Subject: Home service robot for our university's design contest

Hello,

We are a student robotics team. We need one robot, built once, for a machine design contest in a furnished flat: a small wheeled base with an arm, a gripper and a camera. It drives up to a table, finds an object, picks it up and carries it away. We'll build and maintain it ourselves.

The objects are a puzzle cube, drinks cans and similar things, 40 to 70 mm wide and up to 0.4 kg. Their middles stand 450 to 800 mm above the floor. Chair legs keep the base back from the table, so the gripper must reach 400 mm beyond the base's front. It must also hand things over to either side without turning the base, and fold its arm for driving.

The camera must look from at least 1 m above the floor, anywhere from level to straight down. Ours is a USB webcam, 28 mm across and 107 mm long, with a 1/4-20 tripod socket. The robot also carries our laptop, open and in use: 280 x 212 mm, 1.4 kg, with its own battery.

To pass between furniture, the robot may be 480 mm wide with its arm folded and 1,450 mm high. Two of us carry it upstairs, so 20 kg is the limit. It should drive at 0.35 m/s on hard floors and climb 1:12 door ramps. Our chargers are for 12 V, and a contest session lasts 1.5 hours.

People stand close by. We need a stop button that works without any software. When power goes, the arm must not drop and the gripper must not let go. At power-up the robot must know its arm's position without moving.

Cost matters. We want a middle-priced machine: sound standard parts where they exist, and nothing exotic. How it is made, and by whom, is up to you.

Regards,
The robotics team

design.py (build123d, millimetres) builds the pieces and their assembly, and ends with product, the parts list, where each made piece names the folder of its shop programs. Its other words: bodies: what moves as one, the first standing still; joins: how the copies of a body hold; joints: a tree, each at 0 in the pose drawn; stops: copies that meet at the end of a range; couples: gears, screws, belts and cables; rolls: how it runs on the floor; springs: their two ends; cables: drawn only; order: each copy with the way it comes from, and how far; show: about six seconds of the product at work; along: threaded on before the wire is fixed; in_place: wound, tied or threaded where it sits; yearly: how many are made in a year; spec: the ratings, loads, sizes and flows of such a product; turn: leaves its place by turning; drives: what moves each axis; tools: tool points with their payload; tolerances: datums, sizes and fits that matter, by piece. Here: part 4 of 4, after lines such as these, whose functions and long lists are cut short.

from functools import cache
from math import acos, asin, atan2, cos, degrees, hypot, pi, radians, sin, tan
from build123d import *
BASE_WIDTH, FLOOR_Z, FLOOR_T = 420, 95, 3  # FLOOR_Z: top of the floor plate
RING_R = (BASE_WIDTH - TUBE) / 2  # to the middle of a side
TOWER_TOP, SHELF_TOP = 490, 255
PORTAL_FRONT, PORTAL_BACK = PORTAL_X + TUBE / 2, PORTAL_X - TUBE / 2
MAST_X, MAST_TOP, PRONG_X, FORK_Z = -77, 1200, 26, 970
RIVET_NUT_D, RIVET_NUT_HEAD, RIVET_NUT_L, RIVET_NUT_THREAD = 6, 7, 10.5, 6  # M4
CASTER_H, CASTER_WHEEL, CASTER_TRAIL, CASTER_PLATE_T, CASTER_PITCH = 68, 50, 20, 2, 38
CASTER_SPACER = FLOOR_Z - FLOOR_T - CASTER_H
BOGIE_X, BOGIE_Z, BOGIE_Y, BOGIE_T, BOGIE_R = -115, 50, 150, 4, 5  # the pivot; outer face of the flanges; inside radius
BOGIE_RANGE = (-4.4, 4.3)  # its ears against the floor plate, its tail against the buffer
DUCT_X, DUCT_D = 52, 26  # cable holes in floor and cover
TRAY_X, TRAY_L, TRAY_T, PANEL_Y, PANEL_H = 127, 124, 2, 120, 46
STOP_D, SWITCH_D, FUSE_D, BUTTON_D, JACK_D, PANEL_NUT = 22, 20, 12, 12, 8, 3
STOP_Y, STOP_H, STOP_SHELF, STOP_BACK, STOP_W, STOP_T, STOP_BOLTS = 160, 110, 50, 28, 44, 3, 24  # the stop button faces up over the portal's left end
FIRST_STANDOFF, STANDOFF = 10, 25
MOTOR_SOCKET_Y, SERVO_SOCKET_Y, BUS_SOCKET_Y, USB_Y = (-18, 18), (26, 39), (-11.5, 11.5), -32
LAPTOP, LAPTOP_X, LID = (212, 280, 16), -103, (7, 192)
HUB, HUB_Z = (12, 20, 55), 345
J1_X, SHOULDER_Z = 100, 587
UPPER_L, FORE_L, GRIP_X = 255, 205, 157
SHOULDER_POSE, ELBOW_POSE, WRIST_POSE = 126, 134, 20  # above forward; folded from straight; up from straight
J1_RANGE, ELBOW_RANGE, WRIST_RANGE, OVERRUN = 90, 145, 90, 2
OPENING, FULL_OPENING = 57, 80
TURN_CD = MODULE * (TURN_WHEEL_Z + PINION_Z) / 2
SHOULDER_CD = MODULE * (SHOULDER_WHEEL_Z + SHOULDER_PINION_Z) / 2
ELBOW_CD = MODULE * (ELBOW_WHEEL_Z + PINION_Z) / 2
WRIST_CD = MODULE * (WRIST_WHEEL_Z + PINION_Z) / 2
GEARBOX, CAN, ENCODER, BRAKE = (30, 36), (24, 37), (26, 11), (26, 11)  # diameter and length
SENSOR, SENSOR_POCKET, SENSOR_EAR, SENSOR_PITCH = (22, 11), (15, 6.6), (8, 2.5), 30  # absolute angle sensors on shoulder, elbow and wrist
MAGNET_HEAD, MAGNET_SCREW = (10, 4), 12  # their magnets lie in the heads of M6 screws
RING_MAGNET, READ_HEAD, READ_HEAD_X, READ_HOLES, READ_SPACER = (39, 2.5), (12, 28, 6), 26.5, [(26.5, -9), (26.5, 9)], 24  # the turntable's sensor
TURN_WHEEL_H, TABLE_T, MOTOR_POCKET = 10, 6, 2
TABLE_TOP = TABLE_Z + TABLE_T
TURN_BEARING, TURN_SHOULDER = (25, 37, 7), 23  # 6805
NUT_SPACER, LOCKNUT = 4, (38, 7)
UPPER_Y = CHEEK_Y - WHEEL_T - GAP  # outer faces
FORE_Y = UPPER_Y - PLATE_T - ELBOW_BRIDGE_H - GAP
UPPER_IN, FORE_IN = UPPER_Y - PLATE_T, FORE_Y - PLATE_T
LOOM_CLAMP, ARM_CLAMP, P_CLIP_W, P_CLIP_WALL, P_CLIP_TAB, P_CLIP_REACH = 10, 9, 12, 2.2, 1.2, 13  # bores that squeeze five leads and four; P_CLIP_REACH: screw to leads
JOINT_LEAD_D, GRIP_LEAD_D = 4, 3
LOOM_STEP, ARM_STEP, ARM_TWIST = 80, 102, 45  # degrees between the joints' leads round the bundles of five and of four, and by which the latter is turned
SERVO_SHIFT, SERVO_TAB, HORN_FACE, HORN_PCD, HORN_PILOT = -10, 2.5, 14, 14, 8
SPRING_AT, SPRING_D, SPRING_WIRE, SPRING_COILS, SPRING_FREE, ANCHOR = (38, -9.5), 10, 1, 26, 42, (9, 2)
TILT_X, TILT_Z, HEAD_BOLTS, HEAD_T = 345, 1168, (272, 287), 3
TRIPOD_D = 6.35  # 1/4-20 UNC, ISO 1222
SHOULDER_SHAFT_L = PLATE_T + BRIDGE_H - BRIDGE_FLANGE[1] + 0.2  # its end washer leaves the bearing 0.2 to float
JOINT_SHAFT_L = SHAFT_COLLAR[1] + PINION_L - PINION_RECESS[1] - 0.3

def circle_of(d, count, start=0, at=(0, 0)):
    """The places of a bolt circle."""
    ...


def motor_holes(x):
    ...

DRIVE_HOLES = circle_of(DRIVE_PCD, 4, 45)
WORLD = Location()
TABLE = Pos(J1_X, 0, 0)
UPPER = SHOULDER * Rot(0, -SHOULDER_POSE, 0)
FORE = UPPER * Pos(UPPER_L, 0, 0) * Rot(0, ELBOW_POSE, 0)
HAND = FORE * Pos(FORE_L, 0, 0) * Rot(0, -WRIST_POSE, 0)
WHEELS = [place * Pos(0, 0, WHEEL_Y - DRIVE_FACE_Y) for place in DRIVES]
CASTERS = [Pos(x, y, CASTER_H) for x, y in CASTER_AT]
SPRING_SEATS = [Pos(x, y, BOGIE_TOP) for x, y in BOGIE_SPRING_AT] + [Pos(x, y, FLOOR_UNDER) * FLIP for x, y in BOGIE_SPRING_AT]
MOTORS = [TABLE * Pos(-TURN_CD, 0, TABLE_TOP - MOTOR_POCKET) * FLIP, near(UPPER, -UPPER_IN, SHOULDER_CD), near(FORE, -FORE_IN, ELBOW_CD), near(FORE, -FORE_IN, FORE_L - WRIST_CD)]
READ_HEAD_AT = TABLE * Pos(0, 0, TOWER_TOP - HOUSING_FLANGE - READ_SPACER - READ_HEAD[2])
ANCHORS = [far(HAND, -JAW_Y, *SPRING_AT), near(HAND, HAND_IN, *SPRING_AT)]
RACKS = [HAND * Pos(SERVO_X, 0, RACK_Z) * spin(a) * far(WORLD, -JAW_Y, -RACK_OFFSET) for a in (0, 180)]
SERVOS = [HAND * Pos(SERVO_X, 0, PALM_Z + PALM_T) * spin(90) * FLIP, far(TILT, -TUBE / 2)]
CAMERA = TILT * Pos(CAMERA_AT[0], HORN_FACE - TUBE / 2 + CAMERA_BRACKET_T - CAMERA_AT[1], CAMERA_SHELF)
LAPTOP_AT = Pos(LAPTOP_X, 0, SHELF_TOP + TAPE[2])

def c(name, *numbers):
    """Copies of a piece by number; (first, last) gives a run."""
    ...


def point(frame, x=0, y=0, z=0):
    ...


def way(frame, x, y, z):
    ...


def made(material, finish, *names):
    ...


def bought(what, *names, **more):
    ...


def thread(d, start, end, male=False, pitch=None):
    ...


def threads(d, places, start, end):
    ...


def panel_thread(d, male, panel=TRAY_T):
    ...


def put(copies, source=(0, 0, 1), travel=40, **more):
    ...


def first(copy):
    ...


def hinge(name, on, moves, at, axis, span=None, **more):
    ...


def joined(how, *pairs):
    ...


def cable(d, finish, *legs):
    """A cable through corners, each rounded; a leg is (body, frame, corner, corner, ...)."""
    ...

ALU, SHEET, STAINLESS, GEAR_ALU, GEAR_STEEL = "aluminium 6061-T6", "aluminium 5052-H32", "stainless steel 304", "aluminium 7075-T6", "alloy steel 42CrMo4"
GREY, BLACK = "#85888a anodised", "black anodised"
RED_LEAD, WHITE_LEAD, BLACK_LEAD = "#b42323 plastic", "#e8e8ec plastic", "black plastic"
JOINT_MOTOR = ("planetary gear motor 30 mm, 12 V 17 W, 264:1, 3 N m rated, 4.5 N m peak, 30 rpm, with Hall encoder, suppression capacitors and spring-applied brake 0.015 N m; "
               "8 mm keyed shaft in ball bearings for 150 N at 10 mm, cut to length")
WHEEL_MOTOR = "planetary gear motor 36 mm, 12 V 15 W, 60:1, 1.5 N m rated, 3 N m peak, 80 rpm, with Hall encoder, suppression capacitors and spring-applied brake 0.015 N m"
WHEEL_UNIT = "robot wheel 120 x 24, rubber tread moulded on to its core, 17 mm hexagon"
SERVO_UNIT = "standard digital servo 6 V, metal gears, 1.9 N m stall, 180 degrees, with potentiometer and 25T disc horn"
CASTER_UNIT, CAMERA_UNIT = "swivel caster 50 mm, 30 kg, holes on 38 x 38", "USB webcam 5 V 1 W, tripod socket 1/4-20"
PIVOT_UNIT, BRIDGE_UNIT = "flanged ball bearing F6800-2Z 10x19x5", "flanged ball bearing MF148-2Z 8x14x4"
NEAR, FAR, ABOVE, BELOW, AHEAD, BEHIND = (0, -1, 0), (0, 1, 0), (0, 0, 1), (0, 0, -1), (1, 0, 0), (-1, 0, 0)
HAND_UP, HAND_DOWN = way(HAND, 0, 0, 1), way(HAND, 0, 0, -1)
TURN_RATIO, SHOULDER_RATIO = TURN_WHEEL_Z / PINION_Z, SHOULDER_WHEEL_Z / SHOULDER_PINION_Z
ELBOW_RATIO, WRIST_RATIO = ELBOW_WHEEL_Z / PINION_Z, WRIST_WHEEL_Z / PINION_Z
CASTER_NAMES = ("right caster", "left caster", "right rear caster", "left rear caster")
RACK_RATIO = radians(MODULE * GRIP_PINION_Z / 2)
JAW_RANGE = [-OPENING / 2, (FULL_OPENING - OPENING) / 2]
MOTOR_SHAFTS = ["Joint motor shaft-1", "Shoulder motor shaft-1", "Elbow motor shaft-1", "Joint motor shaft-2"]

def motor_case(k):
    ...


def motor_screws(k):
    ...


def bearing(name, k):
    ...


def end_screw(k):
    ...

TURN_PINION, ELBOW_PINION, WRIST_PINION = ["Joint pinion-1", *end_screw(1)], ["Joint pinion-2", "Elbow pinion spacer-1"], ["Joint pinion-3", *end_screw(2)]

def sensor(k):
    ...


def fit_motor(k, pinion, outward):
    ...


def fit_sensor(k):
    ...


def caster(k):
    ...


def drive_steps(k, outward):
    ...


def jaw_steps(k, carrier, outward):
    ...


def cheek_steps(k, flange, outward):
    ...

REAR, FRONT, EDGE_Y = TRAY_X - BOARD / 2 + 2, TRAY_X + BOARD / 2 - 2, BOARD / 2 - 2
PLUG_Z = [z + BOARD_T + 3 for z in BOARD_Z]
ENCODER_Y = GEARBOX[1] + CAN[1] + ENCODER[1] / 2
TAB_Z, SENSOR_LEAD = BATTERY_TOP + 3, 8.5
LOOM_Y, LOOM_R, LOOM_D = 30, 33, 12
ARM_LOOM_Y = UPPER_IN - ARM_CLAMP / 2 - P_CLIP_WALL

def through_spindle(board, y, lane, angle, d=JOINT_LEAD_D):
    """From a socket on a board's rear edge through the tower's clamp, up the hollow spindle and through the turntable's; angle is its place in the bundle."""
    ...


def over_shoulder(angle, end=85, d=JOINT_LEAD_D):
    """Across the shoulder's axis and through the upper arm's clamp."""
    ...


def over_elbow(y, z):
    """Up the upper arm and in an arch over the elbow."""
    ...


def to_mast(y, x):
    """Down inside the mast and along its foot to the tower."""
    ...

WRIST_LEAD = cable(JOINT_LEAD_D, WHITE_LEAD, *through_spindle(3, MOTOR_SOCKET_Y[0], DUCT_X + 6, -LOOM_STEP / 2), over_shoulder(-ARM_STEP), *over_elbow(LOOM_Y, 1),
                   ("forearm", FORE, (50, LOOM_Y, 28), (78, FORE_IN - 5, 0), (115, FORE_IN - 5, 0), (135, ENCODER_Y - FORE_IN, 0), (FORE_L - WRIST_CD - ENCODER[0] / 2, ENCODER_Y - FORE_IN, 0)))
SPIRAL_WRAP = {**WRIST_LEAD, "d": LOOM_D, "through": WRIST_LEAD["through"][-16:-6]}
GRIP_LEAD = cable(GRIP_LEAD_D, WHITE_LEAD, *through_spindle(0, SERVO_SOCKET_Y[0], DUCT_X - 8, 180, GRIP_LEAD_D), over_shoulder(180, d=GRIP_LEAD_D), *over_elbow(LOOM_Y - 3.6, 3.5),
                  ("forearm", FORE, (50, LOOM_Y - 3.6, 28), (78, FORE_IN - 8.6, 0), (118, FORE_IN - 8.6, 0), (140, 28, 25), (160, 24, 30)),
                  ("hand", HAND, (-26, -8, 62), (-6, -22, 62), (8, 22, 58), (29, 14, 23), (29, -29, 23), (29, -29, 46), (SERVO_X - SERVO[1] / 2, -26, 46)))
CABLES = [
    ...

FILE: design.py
    cable(JOINT_LEAD_D, BLACK_LEAD, *through_spindle(2, MOTOR_SOCKET_Y[0], DUCT_X - 1, -1.5 * LOOM_STEP),
          ("turntable", TABLE, (-20, ARM_LOOM_Y - 4, 560), (-TURN_CD, 36, TABLE_TOP - MOTOR_POCKET + ENCODER_Y), (-TURN_CD, ENCODER[0] / 2, TABLE_TOP - MOTOR_POCKET + ENCODER_Y))),
    cable(JOINT_LEAD_D, BLACK_LEAD, *through_spindle(2, MOTOR_SOCKET_Y[1], DUCT_X - 1, 1.5 * LOOM_STEP), over_shoulder(ARM_STEP, 64),
          ("upper arm", UPPER, (84, ARM_LOOM_Y, 18), (84, ENCODER_Y - UPPER_IN, 0), (SHOULDER_CD + ENCODER[0] / 2, ENCODER_Y - UPPER_IN, 0))),
    cable(JOINT_LEAD_D, WHITE_LEAD, *through_spindle(3, MOTOR_SOCKET_Y[1], DUCT_X + 6, LOOM_STEP / 2), over_shoulder(0), *over_elbow(LOOM_Y + 4, 1),
          ("forearm", FORE, (30, LOOM_Y + 4, 30), (ELBOW_CD - 6, ENCODER_Y - FORE_IN, 11.5))),
    WRIST_LEAD, SPIRAL_WRAP,
    GRIP_LEAD, {**GRIP_LEAD, "d": 3.4, "finish": RED_LEAD, "through": GRIP_LEAD["through"][-5:]},  # its last stretch is the servo's own red lead
    cable(2.5, BLACK_LEAD, ("base", READ_HEAD_AT, (READ_HEAD_X + READ_HEAD[0] / 2, 0, 3), (45, 0, 3)),
          ("base", WORLD, (J1_X + 45, MOTOR_SOCKET_Y[0] - 7, 400), (REAR - 10, MOTOR_SOCKET_Y[0] - 7, 385), (REAR - 10, MOTOR_SOCKET_Y[0] - 7, PLUG_Z[2]), (REAR, MOTOR_SOCKET_Y[0] - 7, PLUG_Z[2]))),
    cable(2.5, BLACK_LEAD, ("upper arm", UPPER, (SENSOR[0] / 2, SENSOR_LEAD - UPPER_IN, 0), (22, SENSOR_LEAD - UPPER_IN, 0), (22, ENCODER_Y - UPPER_IN - 3.5, 0),
                            (SHOULDER_CD - ENCODER[0] / 2, ENCODER_Y - UPPER_IN - 3.5, 0))),
    cable(2.5, WHITE_LEAD, ("upper arm", UPPER, (UPPER_L - SENSOR[0] / 2, UPPER_Y + SENSOR_LEAD, 0), (200, UPPER_Y + SENSOR_LEAD, 0), (190, LOOM_Y + 13, 0), (170, LOOM_Y + 7.3, 1), (155, LOOM_Y + 11.2, 0.5))),
    cable(2.5, BLACK_LEAD, ("forearm", FORE, (FORE_L - SENSOR[0] / 2, FORE_Y + SENSOR_LEAD, 0), (142, FORE_Y + SENSOR_LEAD, 0), (142, ENCODER_Y - FORE_IN, -4), (FORE_L - WRIST_CD - 12.4, ENCODER_Y - FORE_IN, -4))),
    cable(2.5, "#b4501e plastic", ("base", WORLD, (TILT_X + 10, -34, TILT_Z - 4), (TILT_X + 24, -34, TILT_Z - 4), (TILT_X + 18, -34, TILT_Z - 26), (302, -26, TILT_Z - 14), (278, -22, 1133), (255, -6, 1133), (232, -6, 1154),
                                  (62, -6, 1154), (46, 14, 1158), (-52, 14, 1158), (-52, 8, MAST_TOP + 16), *to_mast(2.2, 6.5), (DUCT_X + 6, 8, 440),
                                  (DUCT_X - 4, SERVO_SOCKET_Y[1], 400), (DUCT_X - 4, SERVO_SOCKET_Y[1], PLUG_Z[0]), (REAR, SERVO_SOCKET_Y[1], PLUG_Z[0]))),
    cable(4, WHITE_LEAD, ("camera head", CAMERA, (-13, 0, 4), (-26, -3, -2)),
          ("base", WORLD, (282, -32, 1170), (270, -60, 1148), (250, -86, 1135), (220, -98, 1133), (190, -89, 1140), (166, -62, 1150), (146, -32, 1157), (120, -13.8, 1159.3),
           (60, -13, 1159), (-56, -13, 1159), (-52, -6, MAST_TOP + 16), *to_mast(-1.6, -6.75),
           (DUCT_X + 6, -8, 440), (DUCT_X + 10, -120, 425), (PORTAL_FRONT + HUB[0] / 2, -160, HUB_Z + 45), (PORTAL_FRONT + HUB[0] / 2, HUB[1] / 2 - RING_R, HUB_Z + 45))),
    cable(4.5, "#b5c832 plastic", ("base", WORLD, (48, -RING_R, HUB_Z + HUB[2]), (46, -RING_R, 486), (46, -96, 486), (46, -96, 452), (48, -194, 452), (51, -194, 484), (51, -98, 484), (51, -98, 450),
                                  (53, -190, 450), (56, -190, 481), (56, -100, 481), (58, -100, 420), (DUCT_X, USB_Y - 12, 340), (DUCT_X, USB_Y, PLUG_Z[0]), (REAR, USB_Y, PLUG_Z[0]))),
    cable(4.5, "#3d64a0 plastic", ("base", LAPTOP_AT, (-32, -LAPTOP[1] / 2, 8), (-32, -185, 4)),
          ("base", WORLD, (-112, -220, 228), (-62, -212, 214), (-38, -176, 222), (DUCT_X, -176, 222), (50, -196, 290), (48, -196, HUB_Z))),
    cable(3, BLACK_LEAD, ("base", LAPTOP_AT, (-78, -LAPTOP[1] / 2, 8), (-78, -184, 0)),
          ("base", WORLD, (-150, -205, 215), (-70, -166, 226), (DUCT_X + 8, -166, 226), (54, -204, 295), (48, -204, HUB_Z))),
]


product = {
    "name": "Home service robot: wheeled mobile base with a four-axis arm, gripper and camera mast",
    "yearly": 1,  # a contest robot, built once
    "pieces": {
        **made(STAINLESS, "stainless steel", "Ring side", "Ring corner", "Post", "Portal beam", "Cross beam", "Top rail", "Front rail", "Middle rail", "Shelf arm", "Shelf runner", "Brace", "Mast foot"),
        **made(STAINLESS, "#5a5d62 stainless steel", "Mast", "Fork bar", "Prong"),
        **made(SHEET, "aluminium", "Floor plate", "Bogie", "Bogie hanger", "Box cover", "Battery cover", "Battery clamp", "Board tray", "Clamp bar", "Stop bracket", "Servo plate", "Camera bracket"),
        **made(SHEET, BLACK, "Box side"),
        **made(ALU, "aluminium", "Deck", "Axle housing", "Turn housing", "Nut ring", "Bearing spacer", "Elbow sleeve", "Shoulder flange", "Pinion bridge", "Elbow bridge", "Forearm spacer"),
        **made(ALU, GREY, "Turntable", "Cheek", "Upper drive plate", "Upper idle plate", "Forearm drive plate", "Forearm idle plate", "Upper tie", "Forearm tie",
               "Wrist block", "Palm plate", "Rod plate", "Long carrier", "Short carrier", "Finger"),
        **made(ALU, BLACK, "Boom"),
        **made(GEAR_ALU, GREY, "Turn wheel", "Elbow wheel", "Wrist wheel", "Rack"),
        **made(GEAR_STEEL, "blackened steel", "Shoulder wheel"),
        **made(GEAR_STEEL, "steel", "Shoulder pinion", "Joint pinion"),
        **made("steel C45", "blackened steel", "Wheel axle", "Turn spindle", "Shoulder pin", "Elbow shaft", "Wrist shaft"),
        **made("spring steel", "steel", "Bogie spring", "Grip spring"),
        **made("brass C360", "brass", "Grip pinion"),
        **made("rubber NR", "black rubber", "Finger pad"),
        **made("FR4", "green", "Control board", "Drive board"),
        **bought(JOINT_MOTOR, "Joint gearbox", finish="black paint", material="steel", grams=120, threads=threads(3, motor_holes(0), 0, -6)),
        **bought(JOINT_MOTOR, "Joint motor", finish="nickel", material="steel", grams=85),
        **bought(JOINT_MOTOR, "Joint encoder", finish="black plastic", material="ABS", grams=10),
        **bought(JOINT_MOTOR, "Joint brake", finish="black paint", material="steel", grams=30),
        **bought(JOINT_MOTOR, "Joint motor shaft", finish="steel", material="steel", grams=11, threads=[thread(3, (0, 0, JOINT_SHAFT_L), (0, 0, JOINT_SHAFT_L - 9))]),
        **bought(JOINT_MOTOR, "Shoulder motor shaft", finish="steel", material="steel", grams=15, threads=[thread(3, (0, 0, SHOULDER_SHAFT_L), (0, 0, SHOULDER_SHAFT_L - 9))]),
        **bought(JOINT_MOTOR, "Elbow motor shaft", finish="steel", material="steel", grams=14),
        **bought(WHEEL_MOTOR, "Wheel motor", finish="zinc steel", material="steel", grams=290, threads=threads(3, DRIVE_HOLES, 0, -6.5)),
        **bought(WHEEL_MOTOR, "Wheel motor shaft", finish="steel", material="steel", grams=15),
        **bought(WHEEL_MOTOR, "Wheel brake", finish="black paint", material="steel", grams=30),
        **bought(SERVO_UNIT, "Servo", finish="black plastic", material="PA6-GF30", grams=57),
        **bought(SERVO_UNIT, "Servo horn", finish="aluminium", material="aluminium", grams=5, threads=threads(3, circle_of(HORN_PCD, 4), HORN_FACE, HORN_FACE - 3)),
        **bought("magnetic angle sensor 5 V, absolute, analogue output, 360 degrees", "Angle sensor", finish="black plastic", material="PBT-GF30", grams=6),
        **bought("sensor magnet in a hexagon screw M6 x 12", "Magnet screw with thread lock", finish="stainless steel", material="stainless steel", grams=5,
                 threads=[thread(6, (0, 0, 0), (0, 0, -MAGNET_SCREW), True)]),
        **bought("off-axis magnetic angle sensor 5 V, absolute, analogue output, 360 degrees", "Turn sensor", finish="black plastic", material="PBT-GF30", grams=5),
        **bought("ring magnet 28.6 x 39 x 2.5, magnetised across", "Ring magnet", finish="nickel", material="steel", grams=10),
        **bought(WHEEL_UNIT, "Wheel core", finish="black plastic", material="PA6-GF30", grams=110),
        **bought(WHEEL_UNIT, "Tyre", finish="black rubber", material="rubber NR", grams=75),
        **bought(CASTER_UNIT, "Caster plate", "Caster fork", finish="zinc steel", material="steel", grams=50),
        **bought(CASTER_UNIT, "Caster wheel", finish="black plastic", material="PA6", grams=35),
        **bought("hexagon spacer M4 x 24, 8 across flats, tapped through", "Caster spacer", finish="aluminium", material="aluminium", grams=3, threads=threads(4, [(0, 0)], 0, CASTER_SPACER)),
        **bought("spacer sleeve 5.3 x 8 x 6", "Bogie sleeve", finish="stainless steel", material="stainless steel", grams=1.3),
        **bought("flanged plain bush 8 x 10 x 5", "Bogie bush", finish="black plastic", material="acetal (POM)", grams=0.3),
        **bought("spacer sleeve 3.2 x 6 x 24", "Turn sensor spacer", finish="aluminium", material="aluminium", grams=1.3),
        **bought("spacer ring 8.1 x 10 x 2", "Pinion spacer", finish="steel", material="steel", grams=0.4),
        **bought("spacer ring 8.1 x 10 x 3.5", "Elbow pinion spacer", finish="steel", material="steel", grams=0.7),
        **bought("circlip DIN 471 12 x 1", "Axle circlip", finish="blackened steel", material="spring steel", grams=0.5, flexible=True),
        **bought("spring anchor M3 with eye", "Spring anchor", finish="zinc steel", material="steel", grams=1.6, threads=[thread(3, (0, 0, 0), (0, 0, -5), True)]),
        **bought("FOOT 16x14", "Bogie buffer"),
        **bought("blind rivet nut M4, small countersunk head", "Deck nut", "Tray nut", "Stop bracket nut", finish="stainless steel", material="stainless steel", grams=1.2,
                 threads=threads(4, [(0, 0)], RIVET_NUT_THREAD - RIVET_NUT_L, -RIVET_NUT_L)),
        **{f"{place} cable clip": {"bought": f"self-adhesive wire saddle, {high} mm high", "finish": "white plastic", "material": "PA6", "grams": 0.6}
           for place, high in (("Tray", 18), ("Forearm", 11))},
        **{name: {"bought": f"rubber-lined P-clip DIN 3016, {bore} mm, 12 wide", "finish": "black rubber", "material": "steel", "grams": 5} for name, bore in (("Loom clamp", LOOM_CLAMP), ("Arm clamp", ARM_CLAMP))},
        **bought("spacer sleeve 4.3 x 8 x 10", "Table clamp spacer", finish="aluminium", material="aluminium", grams=1),
        **bought("ribbed cable bush for an 18 mm bore", "Spindle bush", finish="black rubber", material="rubber", grams=1.5),
        **bought("ribbed cable bush for square tube 20 x 20 x 1", "Mast bush", finish="black rubber", material="rubber", grams=2),
        **bought("cable tie 2.5 x 100", "Boom cable tie", finish="black plastic", material="PA6", grams=0.3),
        **bought("cable tie 2.5 x 100, white", "White cable tie", finish="white plastic", material="PA6", grams=0.3),
        **bought("cable tie 2.5 x 150", "Beam cable tie", finish="black plastic", material="PA6", grams=0.4),
        **bought("BEARING 6805", "Turn bearing outer ring", "Turn bearing inner ring"),
        **bought("BEARING 6801", "Axle bearing outer ring", "Axle bearing inner ring"),
        **bought(BRIDGE_UNIT, "Bridge bearing outer ring", finish="steel", material="bearing steel 100Cr6", grams=1.7),
        **bought(BRIDGE_UNIT, "Bridge bearing inner ring", finish="steel", material="bearing steel 100Cr6", grams=0.8),
        **bought(PIVOT_UNIT, "Pivot bearing outer ring", finish="steel", material="bearing steel 100Cr6", grams=4),
        **bought(PIVOT_UNIT, "Pivot bearing inner ring", finish="steel", material="bearing steel 100Cr6", grams=2),
        **bought("self-locking slotted nut M25 x 1.5", "Spindle nut", finish="zinc steel", material="steel", grams=32,
                 threads=[thread(TURN_BEARING[0], (0, 0, 0), (0, 0, LOCKNUT[1]), pitch=1.5)]),
        **bought("linear shaft 6 h6 x 118, hardened and ground", "Guide rod", finish="steel", material="hardened shaft steel", grams=25),
        **bought("sealed lead-acid battery 12 V 12 Ah", "Battery", finish="black plastic", material="ABS", grams=3800),
        **bought("emergency stop button 22 mm, latching, NC contact 10 A", "Stop button", finish="#c0281e plastic", material="PC", grams=35, threads=panel_thread(STOP_D, True, STOP_T)),
        **bought("momentary push button 12 mm, blue, NO contact 2 A", "Reset button", finish="#2a55b0 plastic", material="PA6", grams=4, threads=panel_thread(BUTTON_D, True)),
        **bought("momentary push button 12 mm, yellow, NO contact 2 A", "Brake release button", finish="#e0b820 plastic", material="PA6", grams=4, threads=panel_thread(BUTTON_D, True)),
        **bought("round rocker switch 20 mm, changeover, 12 V 20 A", "Main switch", finish="black plastic", material="PA6", grams=6),
        **bought("blade fuse holder with fuse 15 A, on an insulated 6.3 mm receptacle", "Battery fuse", finish="#b42323 plastic", material="PA6", grams=9),
        **bought("panel fuse holder with fuse 3 A", "Fuse holder", finish="black plastic", material="bakelite", grams=8, threads=panel_thread(FUSE_D, True)),
        **bought("insulated panel DC socket 5.5 x 2.1 with break contact, 14.4 V 2 A", "Charging socket", finish="black plastic", material="PBT-GF30", grams=4, threads=panel_thread(JACK_D, True)),
        **{name: {"bought": f"panel nut M{d} x 1", "finish": "nickel", "material": "brass", "grams": d / 6, "threads": panel_thread(d, False, panel)}
           for name, d, panel in (("Stop button nut", STOP_D, STOP_T), ("Fuse holder nut", FUSE_D, TRAY_T), ("Button nut", BUTTON_D, TRAY_T), ("Socket nut", JACK_D, TRAY_T))},
        **bought("laptop 11.6 inch with its own battery", "Laptop", finish="#2e3236 plastic", material="PC-ABS", grams=1400),
        **bought("self-adhesive hook-and-loop strip 80 x 18", "Laptop tape", finish="black fabric", material="fabric", grams=1),
        **bought("self-adhesive hook-and-loop pad 50 x 50", "Battery pad", finish="black fabric", material="fabric", grams=2),
        **bought("USB hub, 4 ports, 5 V, self-adhesive", "USB hub", finish="#3d64a0 plastic", material="ABS", grams=20),
        **bought(CAMERA_UNIT, "Camera", finish="#d9dade plastic", material="ABS", grams=95, threads=[thread(TRIPOD_D, (0, 0, 0), (0, 0, 8), pitch=1.27)]),
        **bought(CAMERA_UNIT, "Camera lens", finish="black glass", material="glass", grams=3),
        **bought("puzzle cube 57 mm", "Puzzle cube", finish="white plastic", material="ABS", grams=90, prop=True),
        **bought("rubber grommet for a 26 mm hole in 3 mm sheet", "Floor grommet", finish="black rubber", material="rubber", grams=2),
        **bought("rubber grommet for a 26 mm hole in 1.5 mm sheet", "Cover grommet", finish="black rubber", material="rubber", grams=2),
        **bought("rubber sleeve grommet, 22 long, for a 12 mm hole in 1 mm sheet", "Beam grommet", finish="black rubber", material="rubber", grams=2),
        **{name: {"bought": f"hexagon standoff M3 x {length}, male-female", "finish": "brass", "material": "brass", "grams": length / 6,
                  "threads": [thread(3, (0, 0, 0), (0, 0, -7), True), thread(3, (0, 0, length), (0, 0, length - 7))]}
           for name, length in (("Short standoff", FIRST_STANDOFF), ("Standoff", STANDOFF))},
        **bought("button head screw 1/4-20 x 5/16", "Tripod screw", finish="zinc steel", material="steel", grams=3, threads=[thread(TRIPOD_D, (0, 0, 0), (0, 0, -8), True, 1.27)]),
        # Every screw that goes into tapped metal takes thread lock
        **bought("ISO4762 M3x35", "Wheel motor screw", "Turn sensor screw"),
        **bought("ISO4762 M4x6", "Stop screw"),
        **bought("ISO4762 M4x20", "Housing screw"),
        **bought("ISO4762 M4x12", "Tray bolt", finish="blackened steel"),
        **bought("ISO4762 M4x16", "Deck bolt", "Stop bracket bolt", finish="blackened steel"),
        **bought("ISO4762 M5x12", "Spring seat screw"),
        **bought("ISO4762 M5x110", "Clamp bolt"),
        **bought("ISO7380 M3x6", "Board screw", "Horn screw", "Servo screw", "Sensor screw"),
        **bought("ISO7380 M3x8", "Pinion end screw with thread lock", "Clamp bar screw"),
        **bought("ISO7380 M3x10", "Palm screw", "Pinion screw"),
        **bought("ISO7380 M3x12", "Upper tie screw", "Forearm tie screw", "Rack screw"),
        **bought("ISO7380 M4x6", "Arm clamp screw"),
        **bought("ISO7380 M4x8", "Cover bolt"),
        **bought("ISO7380 M4x12", "Hanger bolt", "Box bolt", "Turntable screw", "Cheek screw", "Elbow bridge screw", "Tower clamp screw"),
        **bought("ISO7380 M4x12", "Hub screw", "Elbow wheel screw", finish="blackened steel"),
        **bought("ISO7380 M4x16", "Head bolt", "Table clamp screw", finish="blackened steel"),
        **bought("ISO7380 M4x10", "Ring bolt", "Caster bolt", finish="blackened steel"),
        **bought("ISO7380 M4x20", "Bridge screw", finish="zinc steel"),
        **bought("ISO7380 M5x20", "Bogie bolt"),
        **bought("ISO7380 M5x40", "Boom bolt"),
        **bought("ISO7380 M6x12", "Elbow screw with thread lock"),
        **bought("ISO10642 M3x8", "Motor screw", "Finger screw"),
        **bought("ISO10642 M4x10", "Spacer screw"),
        **bought("ISO4026 M4x5", "Wrist set screw"),
        **bought("ISO4035 M12x1", "Wheel nut with thread lock"),
        **bought("ISO10511 M3", "Standoff nut"),
        **bought("ISO10511 M4", "Ring nut", "Hanger nut", "Box nut", "Tower clamp nut", "Head nut"),
        **bought("ISO7040 M5", "Bogie nut", "Spring seat nut", "Boom nut"),
        **bought("CLINCH M4", "Cover nut", "Caster nut"),
        **bought("CLINCH M5", "Clamp nut"),
        **bought("ISO7089 M6", "Elbow washer", finish="blackened steel"),
        **bought("large washer ISO 7093, 5.3 x 15 x 1.2", "Boom washer", "Bogie washer", finish="zinc steel", material="steel", grams=1.5),
        **bought("spacer sleeve 5.3 x 9 x 19", "Crush sleeve", finish="stainless steel", material="stainless steel", grams=6),
        **bought("penny washer 3.2 x 10 x 1", "Pinion washer", finish="blackened steel", material="steel", grams=0.6),
        **bought("ISO2338 4x12", "Cheek dowel"),
    },
    "bodies": {
        "base": ["Floor plate-1"],
        "bogie": ["Bogie-1", *c("Caster plate", 3, 4), *c("Caster bolt", (9, 16)), *c("Caster nut", (1, 8)), *c("Bogie bush", 1, 2), *c("Wheel motor", 1, 2), *c("Wheel brake", 1, 2), *c("Axle housing", 1, 2),
                  *c("Wheel motor screw", (1, 8)), *c("Axle bearing outer ring", (1, 4)), *c("Bogie spring", 1, 2), *c("Spring seat screw", 1, 2), *c("Spring seat nut", 1, 2)],
        **{name: c("Wheel axle", k) + c("Wheel motor shaft", k) + c("Axle bearing inner ring", 2 * k - 1, 2 * k) + c("Axle circlip", k) + c("Wheel core", k) + c("Tyre", k) + c("Wheel nut with thread lock", k)
           for k, name in ((1, "right wheel"), (2, "left wheel"))},
        **{f"{name} {part}": c(f"Caster {part}", k) for k, name in enumerate(CASTER_NAMES, 1) for part in ("fork", "wheel")},
        "turntable": ["Turntable-1", "Turn spindle-1", "Bearing spacer-1", "Nut ring-1", "Ring magnet-1", "Spindle nut-1", "Stop screw-1", "Shoulder wheel-1", "Shoulder flange-1", *c("Turn bearing inner ring", 1, 2),
                      *c("Turntable screw", (1, 6)), *motor_case(1), *motor_screws(1), *c("Cheek", 1, 2), *c("Cheek screw", (1, 4)), *c("Cheek dowel", (1, 4)),
                      *c("Shoulder pin", 1, 2), *c("Hub screw", (1, 12)), *c("Pivot bearing inner ring", 1, 2), "Magnet screw with thread lock-1",
                      *c("Spindle bush", 1, 2), "Loom clamp-2", "Table clamp spacer-1", "Table clamp screw-1"],
        "turn rotor": [MOTOR_SHAFTS[0], *TURN_PINION],
        "upper arm": ["Upper drive plate-1", "Upper idle plate-1", "Elbow wheel-1", "Stop screw-2", "Arm clamp-1", "Arm clamp screw-1", *c("Upper tie", (1, 3)), *c("Upper tie screw", (1, 12)),
                      *c("Elbow wheel screw", (1, 3)), *motor_case(2), *motor_screws(2), *c("Pivot bearing outer ring", (1, 4)),
                      "Pinion bridge-1", "Bridge bearing outer ring-1", *c("Bridge screw", 1, 2), *sensor(1), *sensor(2)],
        "shoulder rotor": [MOTOR_SHAFTS[1], "Shoulder pinion-1", "Pinion spacer-1", "Bridge bearing inner ring-1", *end_screw(3)],
        "forearm": ["Forearm drive plate-1", "Forearm idle plate-1", "Elbow shaft-1", "Forearm cable clip-1", *c("Stop screw", 3, 4), *c("Forearm tie", 1, 2), *c("Forearm tie screw", (1, 12)),
                    *c("Elbow sleeve", 1, 2), *c("Elbow washer", 1, 2), "Elbow screw with thread lock-1", "Magnet screw with thread lock-2", *motor_case(3), *motor_screws(3), *motor_case(4), *motor_screws(4),
                    *c("Pivot bearing inner ring", 3, 4), *c("Pivot bearing outer ring", 5, 6), *c("Forearm spacer", 1, 2), *sensor(3),
                    "Elbow bridge-1", "Bridge bearing outer ring-2", *c("Elbow bridge screw", 1, 2)],
        "elbow rotor": [MOTOR_SHAFTS[2], *ELBOW_PINION, "Bridge bearing inner ring-2"],
        "wrist rotor": [MOTOR_SHAFTS[3], *WRIST_PINION],
        "hand": ["Palm plate-1", "Wrist shaft-1", "Wrist wheel-1", "Servo-1", "Puzzle cube-1", *c("Wrist block", 1, 2), *c("Wrist set screw", (1, 3)), *c("Palm screw", (1, 8)),
                 *c("Rod plate", 1, 2), *c("Guide rod", (1, 3)), *c("Servo screw", (1, 4)), *c("Pivot bearing inner ring", 5, 6), "Magnet screw with thread lock-3", "Spring anchor-2", "Grip spring-1"],
        "grip rotor": ["Servo horn-1", "Grip pinion-1", *c("Pinion screw", (1, 4))],
        **{name: [*carrier, *c("Rack", k), *c("Rack screw", 2 * k - 1, 2 * k), *c("Finger", k), *c("Finger pad", k), *c("Finger screw", (4 * k - 3, 4 * k))]
           for k, name, carrier in ((1, "right jaw", ["Long carrier-1", "Spring anchor-1"]), (2, "left jaw", ["Short carrier-1"]))},
        "camera head": ["Camera bracket-1", "Servo horn-2", "Camera-1", "Camera lens-1", "Tripod screw-1", *c("Horn screw", (1, 4))],
    },
    "joins": [
        # TIG, without filler on the mitres
        *joined("weld", *[(f"Ring side-{k}", f"Ring corner-{n}") for k in range(1, 5) for n in (k, (k + 2) % 4 + 1)],
                ("Post-1", "Ring side-3"), ("Post-2", "Ring side-1"), ("Post-3", "Ring side-4"), ("Post-4", "Ring side-4"),
                *[pair for k in (1, 2) for pair in (
                    ("Portal beam-1", f"Post-{k}"), ("Cross beam-1", f"Post-{k}"), (f"Top rail-{k}", "Portal beam-1"), (f"Top rail-{k}", f"Post-{k + 2}"),
                    ("Front rail-1", f"Top rail-{k}"), (f"Middle rail-{k}", "Cross beam-1"), (f"Middle rail-{k}", f"Post-{k + 2}"), (f"Shelf arm-{k}", f"Post-{k}"),
                    ("Cross beam-2", f"Shelf arm-{k}"), (f"Shelf runner-{k}", "Cross beam-1"), (f"Shelf runner-{k}", "Cross beam-2"),
                    (f"Shelf runner-{k + 2}", "Cross beam-2"), (f"Brace-{k}", f"Post-{k}"), (f"Brace-{k}", f"Shelf arm-{k}"))],
                ("Mast foot-1", "Portal beam-1"), ("Mast-1", "Mast foot-1"), ("Fork bar-1", "Mast-1"), ("Prong-1", "Fork bar-1")),
        *joined("press", *[(f"Turn bearing outer ring-{k}", "Turn housing-1") for k in (1, 2)],
                *zip(c("Pivot bearing outer ring", (1, 6)), ["Upper drive plate-1", "Upper idle plate-1", "Elbow wheel-1", "Upper idle plate-1", "Forearm drive plate-1", "Forearm idle plate-1"]),
                *[(copy, "Floor plate-1") for copy in c("Cover nut", (1, 4)) + c("Clamp nut", 1, 2)], ("Mast bush-1", "Mast-1"), ("Pivot bearing inner ring-6", "Wrist shaft-1"),
                *[(pin, "Turntable-1") for pin in c("Cheek dowel", (1, 4))], *[(rod, plate) for rod in c("Guide rod", (1, 3)) for plate in c("Rod plate", 1, 2)],
                *zip(c("Axle bearing outer ring", (1, 4)), c("Axle housing", 1, 1, 2, 2)), *[(copy, "Bogie-1") for copy in c("Bogie bush", 1, 2) + c("Caster nut", (1, 8))],
                ("Bridge bearing outer ring-1", "Pinion bridge-1"), ("Bridge bearing outer ring-2", "Elbow bridge-1"), *[(bush, "Turn spindle-1") for bush in c("Spindle bush", 1, 2)],
                ("Shoulder pin-1", "Shoulder wheel-1"), ("Shoulder pin-2", "Shoulder flange-1"), ("Battery fuse-1", "Battery-1")),
        # The rivet nuts are upset against the tube's wall
        *joined("crimp", *zip(c("Deck nut", (1, 6)), c("Top rail", 1, 2, 1, 2) + c("Front rail", 1, 1)), *zip(c("Tray nut", (1, 4)), c("Middle rail", 1, 2, 1, 2)),
                *[(copy, "Portal beam-1") for copy in c("Stop bracket nut", 1, 2)]),
        *joined("glue", *[(f"Finger pad-{k}", f"Finger-{k}") for k in (1, 2)], ("USB hub-1", "Post-1"), ("Ring magnet-1", "Nut ring-1"), ("Bogie buffer-1", "Floor plate-1"),
                ("Bridge bearing inner ring-2", "Elbow motor shaft-1"),
                ("Tray cable clip-1", "Board tray-1"), ("Forearm cable clip-1", "Forearm idle plate-1")),
        # Each half of a hook-and-loop pad is glued on; battery and laptop part at the hooks
        *joined("glue", *[(pad, other) for pad in c("Battery pad", 1, 2) for other in ("Floor plate-1", "Battery-1")],
                *[pair for k in range(1, 5) for pair in ((f"Laptop tape-{k}", f"Shelf runner-{k}"), (f"Laptop tape-{k}", "Laptop-1"))]),
        *joined("tie", *[pair for k in (1, 2) for pair in ((f"Boom cable tie-{k}", "Boom-1"), (f"White cable tie-{k}", "Boom-1"), (f"Beam cable tie-{k}", "Portal beam-1"))]),
        *joined("snap", ("Floor grommet-1", "Floor plate-1"), ("Cover grommet-1", "Box cover-1"), ("Beam grommet-1", "Portal beam-1"), ("Main switch-1", "Board tray-1")),
    ],
    "joints": [
        hinge("bogie", "base", "bogie", [BOGIE_X, 0, BOGIE_Z], FAR, BOGIE_RANGE, lifted=True),  # it follows the floor, and hangs on its buffer when the robot is lifted
        *[hinge(name, "bogie", name, point(place), FAR) for name, place in zip(("right wheel", "left wheel"), WHEELS)],
        *[joint for name, on, place in zip(CASTER_NAMES, ("base", "base", "bogie", "bogie"), CASTERS) for joint in (
            hinge(f"{name} swivel", on, f"{name} fork", point(place, z=-10), ABOVE),
            hinge(f"{name} wheel", f"{name} fork", f"{name} wheel", point(place, -CASTER_TRAIL, 0, CASTER_WHEEL / 2 - CASTER_H), FAR))],
        # The arm's ranges are the controller's, with a stop screw just beyond each end; it also keeps the arm off mast, boom and tower
        hinge("turn", "base", "turntable", point(TABLE, z=TOWER_TOP), ABOVE, (-J1_RANGE, J1_RANGE)),
        hinge("turn rotor", "turntable", "turn rotor", point(MOTORS[0]), ABOVE),
        hinge("shoulder", "turntable", "upper arm", point(UPPER), NEAR, (-SHOULDER_POSE, 0)),
        hinge("shoulder rotor", "upper arm", "shoulder rotor", point(MOTORS[1]), NEAR),
        hinge("elbow", "upper arm", "forearm", point(FORE), NEAR, (ELBOW_POSE - ELBOW_RANGE, ELBOW_POSE)),
        hinge("elbow rotor", "forearm", "elbow rotor", point(MOTORS[2]), NEAR),
        hinge("wrist", "forearm", "hand", point(HAND), NEAR, (-WRIST_RANGE - WRIST_POSE, WRIST_RANGE - WRIST_POSE)),
        hinge("wrist rotor", "forearm", "wrist rotor", point(MOTORS[3]), NEAR),
        hinge("grip", "hand", "grip rotor", point(SERVOS[0]), HAND_UP, [v / RACK_RATIO for v in JAW_RANGE]),
        *[{"name": name, "type": "slide", "on": "hand", "moves": name, "at": point(place), "axis": list(axis), "range": JAW_RANGE}
          for name, place, axis in zip(("right jaw", "left jaw"), RACKS, (NEAR, FAR))],
        hinge("camera tilt", "base", "camera head", point(SERVOS[1]), FAR, (0, 90)),
    ],
    "stops": [{"joint": "bogie", "at": at, "between": ["Bogie-1", other]} for at, other in zip(BOGIE_RANGE, ("Floor plate-1", "Bogie buffer-1"))],
    "springs": [{"copy": "Grip spring-1", "from": ["right jaw", point(ANCHORS[0], z=ANCHOR[1])], "to": ["hand", point(ANCHORS[1], z=ANCHOR[1])]},
                *[{"copy": f"Bogie spring-{k}", "from": ["bogie", point(SPRING_SEATS[k - 1])], "to": ["base", point(SPRING_SEATS[k + 1])]} for k in (1, 2)]],
    "couples": [
        {"follows": "turn rotor", "drive": "turn", "ratio": TURN_RATIO, "between": ["Joint pinion-1", "Turn wheel-1"]},
        {"follows": "shoulder rotor", "drive": "shoulder", "ratio": SHOULDER_RATIO, "between": ["Shoulder pinion-1", "Shoulder wheel-1"]},
        {"follows": "elbow rotor", "drive": "elbow", "ratio": ELBOW_RATIO, "between": ["Joint pinion-2", "Elbow wheel-1"]},
        {"follows": "wrist rotor", "drive": "wrist", "ratio": -WRIST_RATIO, "between": ["Joint pinion-3", "Wrist wheel-1"]},
        {"follows": "right jaw", "drive": "grip", "ratio": RACK_RATIO, "between": ["Rack-1", "Grip pinion-1"]},
        {"follows": "left jaw", "drive": "grip", "ratio": RACK_RATIO, "between": ["Rack-2", "Grip pinion-1"]},
    ],
    # Each peak is the bridge's current limit times 2.14 N m/A at the gearbox, the spur stage and 0.9.
    # The wheels' speed is ramped at 0.5 m/s2; with the arm folded the front casters would lift at 2.6 m/s2.
    # The controller locks the wheels until the angle sensors show the arm folded
    "drives": [
        *[{"joint": name, "by": [f"Wheel motor-{k}", f"Wheel motor shaft-{k}"], "rated": 1.5, "peak": 2.5, "speed": 385, "brake": True} for k, name in ((1, "right wheel"), (2, "left wheel"))],
        *[{"joint": name, "by": [f"Joint gearbox-{k}", MOTOR_SHAFTS[k - 1]], "rated": rated, "peak": peak, "speed": speed, "brake": True}
          for k, name, rated, peak, speed in ((1, "turn", 4, 6, 45), (2, "shoulder", 12.5, 18, 30), (3, "elbow", 5.5, 8, 45), (4, "wrist", 1.6, 2.8, 60))],
        {"joint": "grip", "by": ["Servo-1", "Servo horn-1"], "rated": 0.6, "peak": 1.9, "speed": 165},
        {"joint": "camera tilt", "by": ["Servo-2", "Servo horn-2"], "rated": 0.6, "peak": 1.9, "speed": 60},
    ],
    "tools": [{"on": "Finger pad-1", "at": point(HAND, GRIP_X, -OPENING / 2, 0), "payload_kg": 0.4}],
    "rolls": {"along": list(AHEAD), "wheels": [["right wheel", "Tyre-1"], ["left wheel", "Tyre-2"], *[[f"{name} wheel", f"Caster wheel-{k}"] for k, name in enumerate(CASTER_NAMES, 1)]]},
    "cables": CABLES,
    # The spacer and the housing's shoulder differ by less than the axial play of the turntable's bearings
    "tolerances": {name: {"general": "ISO 2768-mK", "datums": [[r, 0, z], [0, 0, 3]], "features": [{"at": [r, 0, z + TURN_SHOULDER], "place": 0.02}]}
                   for name, r, z in (("Bearing spacer", 13.4, 0), ("Turn housing", 17.6, TURN_BEARING[2]))},
    "order": [
        # The welded frame
        first("Ring side-1"), put(c("Ring corner", 1, 4)), put(c("Ring side", 2, 4)), put(c("Ring corner", 2, 3)), put("Ring side-3"),
        put(c("Post", (1, 4))), put("Cross beam-1", AHEAD), put("Portal beam-1"), put(c("Middle rail", 1, 2)), put(c("Top rail", 1, 2)), put("Front rail-1"),
        put(c("Shelf arm", 1, 2), BEHIND), put(c("Brace", 1, 2), BEHIND), put("Cross beam-2"), put(c("Shelf runner", (1, 4))),
        put("Mast foot-1", BEHIND), put("Mast-1"), put("Fork bar-1", AHEAD), put("Prong-1"), put("Beam grommet-1", AHEAD, 30),
        put(c("Deck nut", (1, 6)) + c("Tray nut", (1, 4)), ABOVE, 15), put(c("Stop bracket nut", 1, 2), BEHIND, 15),
        # The floor with its drives and casters
        {"group": "bogie", "steps": [
            first("Bogie-1"), put(c("Caster nut", (1, 8)), ABOVE, 10), put(c("Spring seat screw", 1, 2)), put(c("Spring seat nut", 1, 2), BELOW), *drive_steps(1, NEAR), *drive_steps(2, FAR),
            put(caster(3), BELOW), put(caster(4), BELOW), put(c("Caster bolt", (9, 16)), BELOW, 15), put(c("Bogie spring", 1, 2))]},
        {"group": "floor", "steps": [
            first("Floor plate-1"), put(c("Cover nut", (1, 4)) + c("Clamp nut", 1, 2) + ["Bogie buffer-1"], BELOW, 10), put("Floor grommet-1", ABOVE, 10),
            put(c("Caster spacer", (1, 8)), BELOW), put(c("Spacer screw", (1, 8))), put(caster(1), BELOW), put(caster(2), BELOW), put(c("Caster bolt", (1, 8)), BELOW, 15),
            put(c("Battery pad", 1, 2)), put(c("Box side", 1, 2)), put(c("Box bolt", (1, 4))), put(c("Box nut", (1, 4)), BELOW),
            put("Box cover-1", ABOVE, 130), put(c("Cover bolt", 1, 2)), put("Cover grommet-1", ABOVE, 10),
            put(c("Spring seat screw", 3, 4), BELOW), put(c("Spring seat nut", 3, 4)), put("@bogie", BELOW), put(c("Hanger bolt", (1, 4))), put(c("Hanger nut", (1, 4)), BELOW, 8)]},
        put("@floor", BELOW, 140), put(c("Ring bolt", (1, 8))), put(c("Ring nut", 2, 3, (5, 8)), BELOW), {"put": c("Ring nut", 1, 4), "path": [[0, 0, -8], [-50, 0, 0]]},
        # The boards
        {"group": "clamp bar", "steps": [first("Clamp bar-1"), put("Loom clamp-1"), put("Tower clamp screw-1"), put("Tower clamp nut-1", BELOW)]},
        {"group": "electronics", "steps": [
            first("Board tray-1"), put(["Main switch-1", "Fuse holder-1", "Charging socket-1", "Reset button-1", "Brake release button-1"], FAR, 50),
            put(["Fuse holder nut-1", "Socket nut-1", *c("Button nut", 1, 2)], NEAR, 50),
            put(c("Short standoff", (1, 4))), put(c("Standoff nut", (1, 4)), BELOW), put("Control board-1"),
            *[step for k in (1, 2, 3) for step in (put(c("Standoff", (4 * k - 3, 4 * k))), put(f"Drive board-{k}"))], put(c("Board screw", 1, 2)), put("Tray cable clip-1"),
            put(c("Standoff", 13, 14)), put("@clamp bar"), put(c("Clamp bar screw", 1, 2))]},
        {"put": ["@electronics"], "path": [[0, 0, 10], [0, 320, 0]]}, *[{"put": c("Tray bolt", k, k + 2), "path": [[0, 0, 80], [0, y, 0]]} for k, y in ((1, -200), (2, 200))],
        # The turntable on its deck
        {"group": "deck", "steps": [
            first("Turn housing-1"), put(bearing("Turn", 2)), put("Deck-1"), put("Turn wheel-1"), put(c("Housing screw", (1, 4)), BELOW),
            put("Turn spindle-1", ABOVE, 70), put("Bearing spacer-1", BELOW, 50), put(bearing("Turn", 1), BELOW, 25), put("Nut ring-1", BELOW), put("Ring magnet-1", BELOW), put("Spindle nut-1", BELOW),
            put("Spindle bush-1", BELOW, 15), put("Spindle bush-2", ABOVE, 15),
            put(c("Turn sensor spacer", 1, 2), BELOW), put("Turn sensor-1", BELOW), put(c("Turn sensor screw", 1, 2), BELOW)]},
        put("@deck", ABOVE, 60), put(c("Deck bolt", (1, 6))),
        {"group": "table", "steps": [first("Turntable-1"), put("Stop screw-1", BELOW, 15), put(c("Cheek dowel", (1, 4))), *fit_motor(1, TURN_PINION, BELOW)]},
        put("@table"), put(c("Turntable screw", (1, 6))), put("Table clamp spacer-1"), put("Loom clamp-2"), put("Table clamp screw-1"),
        # The hand
        jaw_steps(1, "Long carrier-1", NEAR), jaw_steps(2, "Short carrier-1", FAR),
        {"group": "guides", "steps": [first("Rod plate-1"), put(c("Guide rod", (1, 3)), FAR, 20), put("@jaw 1", FAR, 110), put("@jaw 2", FAR, 110), put("Rod plate-2", FAR, 20),
                                      put("Spring anchor-1", FAR, 10), put("Spring anchor-2", NEAR, 10), put("Grip spring-1", HAND_DOWN, 15)]},
        {"group": "hand", "steps": [
            first("Palm plate-1"), put(["Servo-1", "Servo horn-1"], HAND_UP), put(c("Servo screw", (1, 4)), HAND_UP),
            put("Grip pinion-1", HAND_DOWN), put(c("Pinion screw", (1, 4)), HAND_DOWN), put("@guides", HAND_DOWN, 50), put(c("Wrist block", 1, 2), HAND_DOWN),
            put(c("Palm screw", (1, 8)), HAND_UP), put("Wrist shaft-1", NEAR, 120), put(c("Wrist set screw", 1, 2), HAND_DOWN, 15)]},
        # The forearm, built on its drive plate
        {"group": "forearm side", "steps": [first("Forearm idle plate-1"), put(bearing("Pivot", 6), NEAR, 15), put("Forearm cable clip-1", NEAR, 15)]},
        {"group": "elbow bridge", "steps": [first("Elbow bridge-1"), put(bearing("Bridge", 2), FAR, 20)]},
        {"group": "forearm", "steps": [
            first("Forearm drive plate-1"), put(c("Stop screw", 3, 4), NEAR, 15), put(bearing("Pivot", 5), FAR, 15), *fit_motor(3, ELBOW_PINION, NEAR), *fit_motor(4, WRIST_PINION, NEAR),
            put("@elbow bridge", NEAR), put(c("Elbow bridge screw", 1, 2), FAR),
            put(c("Forearm tie", 1, 2) + c("Forearm spacer", 1, 2), FAR), put(c("Forearm tie screw", (1, 6)), NEAR), put("Elbow shaft-1", FAR), put("@hand", FAR), put("@forearm side", FAR),
            put(c("Forearm tie screw", (7, 12)), FAR), *fit_sensor(3), put("Wrist wheel-1", NEAR), put("Wrist set screw-3", HAND_DOWN, 15), put("Elbow sleeve-1", NEAR), put("Elbow sleeve-2", FAR)]},
        # The upper arm closes round the elbow, the cheeks round the shoulder
        {"group": "upper side", "steps": [first("Upper idle plate-1"), put(bearing("Pivot", 2), FAR, 15), put(bearing("Pivot", 4), NEAR, 15), put("Arm clamp-1", NEAR, 15), put("Arm clamp screw-1", NEAR, 15)]},
        cheek_steps(1, "Shoulder wheel-1", NEAR), cheek_steps(2, "Shoulder flange-1", FAR),
        {"group": "bridge", "steps": [first("Pinion bridge-1"), put(bearing("Bridge", 1), FAR, 20)]},

        {"group": "arm", "steps": [
            first("Upper drive plate-1"), put("Stop screw-2", NEAR, 15), put(bearing("Pivot", 1), NEAR, 15), put("Elbow wheel-1", FAR, 15), put(c("Elbow wheel screw", (1, 3)), NEAR),
            put(bearing("Pivot", 3), FAR, 15), *fit_motor(2, ["Shoulder pinion-1", "Pinion spacer-1"], NEAR), put(c("Upper tie", (1, 3)), FAR), put(c("Upper tie screw", (1, 6)), NEAR),
            put("@cheek 1", NEAR), *fit_sensor(1), put("@bridge", NEAR), put(c("Bridge screw", 1, 2), NEAR), *[put(copy, NEAR, 15) for copy in end_screw(3)],
            put("@forearm", FAR), put("@upper side", FAR), put(c("Upper tie screw", (7, 12)), FAR),
            put("Elbow washer-1", NEAR), put("Elbow screw with thread lock-1", NEAR), put("Elbow washer-2", FAR), *fit_sensor(2), put("@cheek 2", FAR)]},
        put("@arm", ABOVE, 30), put(c("Cheek screw", (1, 4)), ABOVE, 20),
        # The boom with the camera
        {"group": "camera", "steps": [first("Camera bracket-1"), put(["Camera-1", "Camera lens-1"]), put("Tripod screw-1", BELOW, 15)]},
        {"group": "boom", "steps": [
            first("Boom-1"), put("Servo plate-1", FAR), put(c("Head bolt", 1, 2), NEAR), put(c("Head nut", 1, 2), FAR), put(["Servo-2", "Servo horn-2"], NEAR),
            put(c("Servo screw", (5, 8)), NEAR), put("@camera", FAR), put(c("Horn screw", (1, 4)), FAR)]},
        put("Mast bush-1", ABOVE, 15), put("@boom", NEAR), put(c("Boom washer", 1, 2), NEAR), put(c("Boom bolt", 1, 2), NEAR), put(c("Crush sleeve", 1, 2), FAR),
        put(c("Boom washer", 3, 4), FAR), put(c("Boom nut", 1, 2), FAR),
        put("Stop bracket-1", BEHIND), put(c("Stop bracket bolt", 1, 2), BEHIND), put("Stop button-1", ABOVE, 50), put("Stop button nut-1", BELOW, 45),
        # Battery and laptop go in last, from the rear
        {"put": ["Battery-1"], "path": [[0, 0, 12], [-200, 0, 0]]}, {"put": ["Battery clamp-1"], "path": [[0, 0, 10], [-200, 0, 0]]}, {"put": c("Clamp bolt", 1, 2), "path": [[0, 0, 175], [0, -300, 0]]},
        put("Battery fuse-1", ABOVE, 10), {"put": ["Battery cover-1"], "path": [[0, 0, 15], [-200, 0, 0]]}, put(c("Cover bolt", 3, 4)),
        put("USB hub-1", AHEAD), put(c("Laptop tape", (1, 4))), {"put": ["Laptop-1"], "path": [[0, 0, 2], [-260, 0, 0]]},
        {"put": c("Boom cable tie", 1, 2) + c("White cable tie", 1, 2) + c("Beam cable tie", 1, 2), "in_place": "tied"}, put("Puzzle cube-1", way(HAND, 1, 0, 0), 60),
    ],
    "show": [
        {"move": {"roll": 250, "camera tilt": 50}, "seconds": 1.2},
        {"move": {"shoulder": -70, "elbow": 45, "wrist": 13}, "seconds": 1.4},
        {"move": {"turn": -45}, "seconds": 1},
        {"move": {"grip": 40}, "seconds": 0.4},
        {"move": {"grip": 0}, "seconds": 0.4},
        {"move": {"turn": 0, "shoulder": -20, "elbow": 20, "wrist": -12}, "seconds": 1.2},
        {"move": {"shoulder": 0, "elbow": 0, "wrist": 0}, "seconds": 0.4},
        {"move": {"camera tilt": 0, "roll": 0}, "seconds": 0.8},
    ],
    "spec": {"size": [None, BASE_WIDTH, None], "grams": 16900, "volts": 12, "watts": 48, "run_hours": 1.5},
}
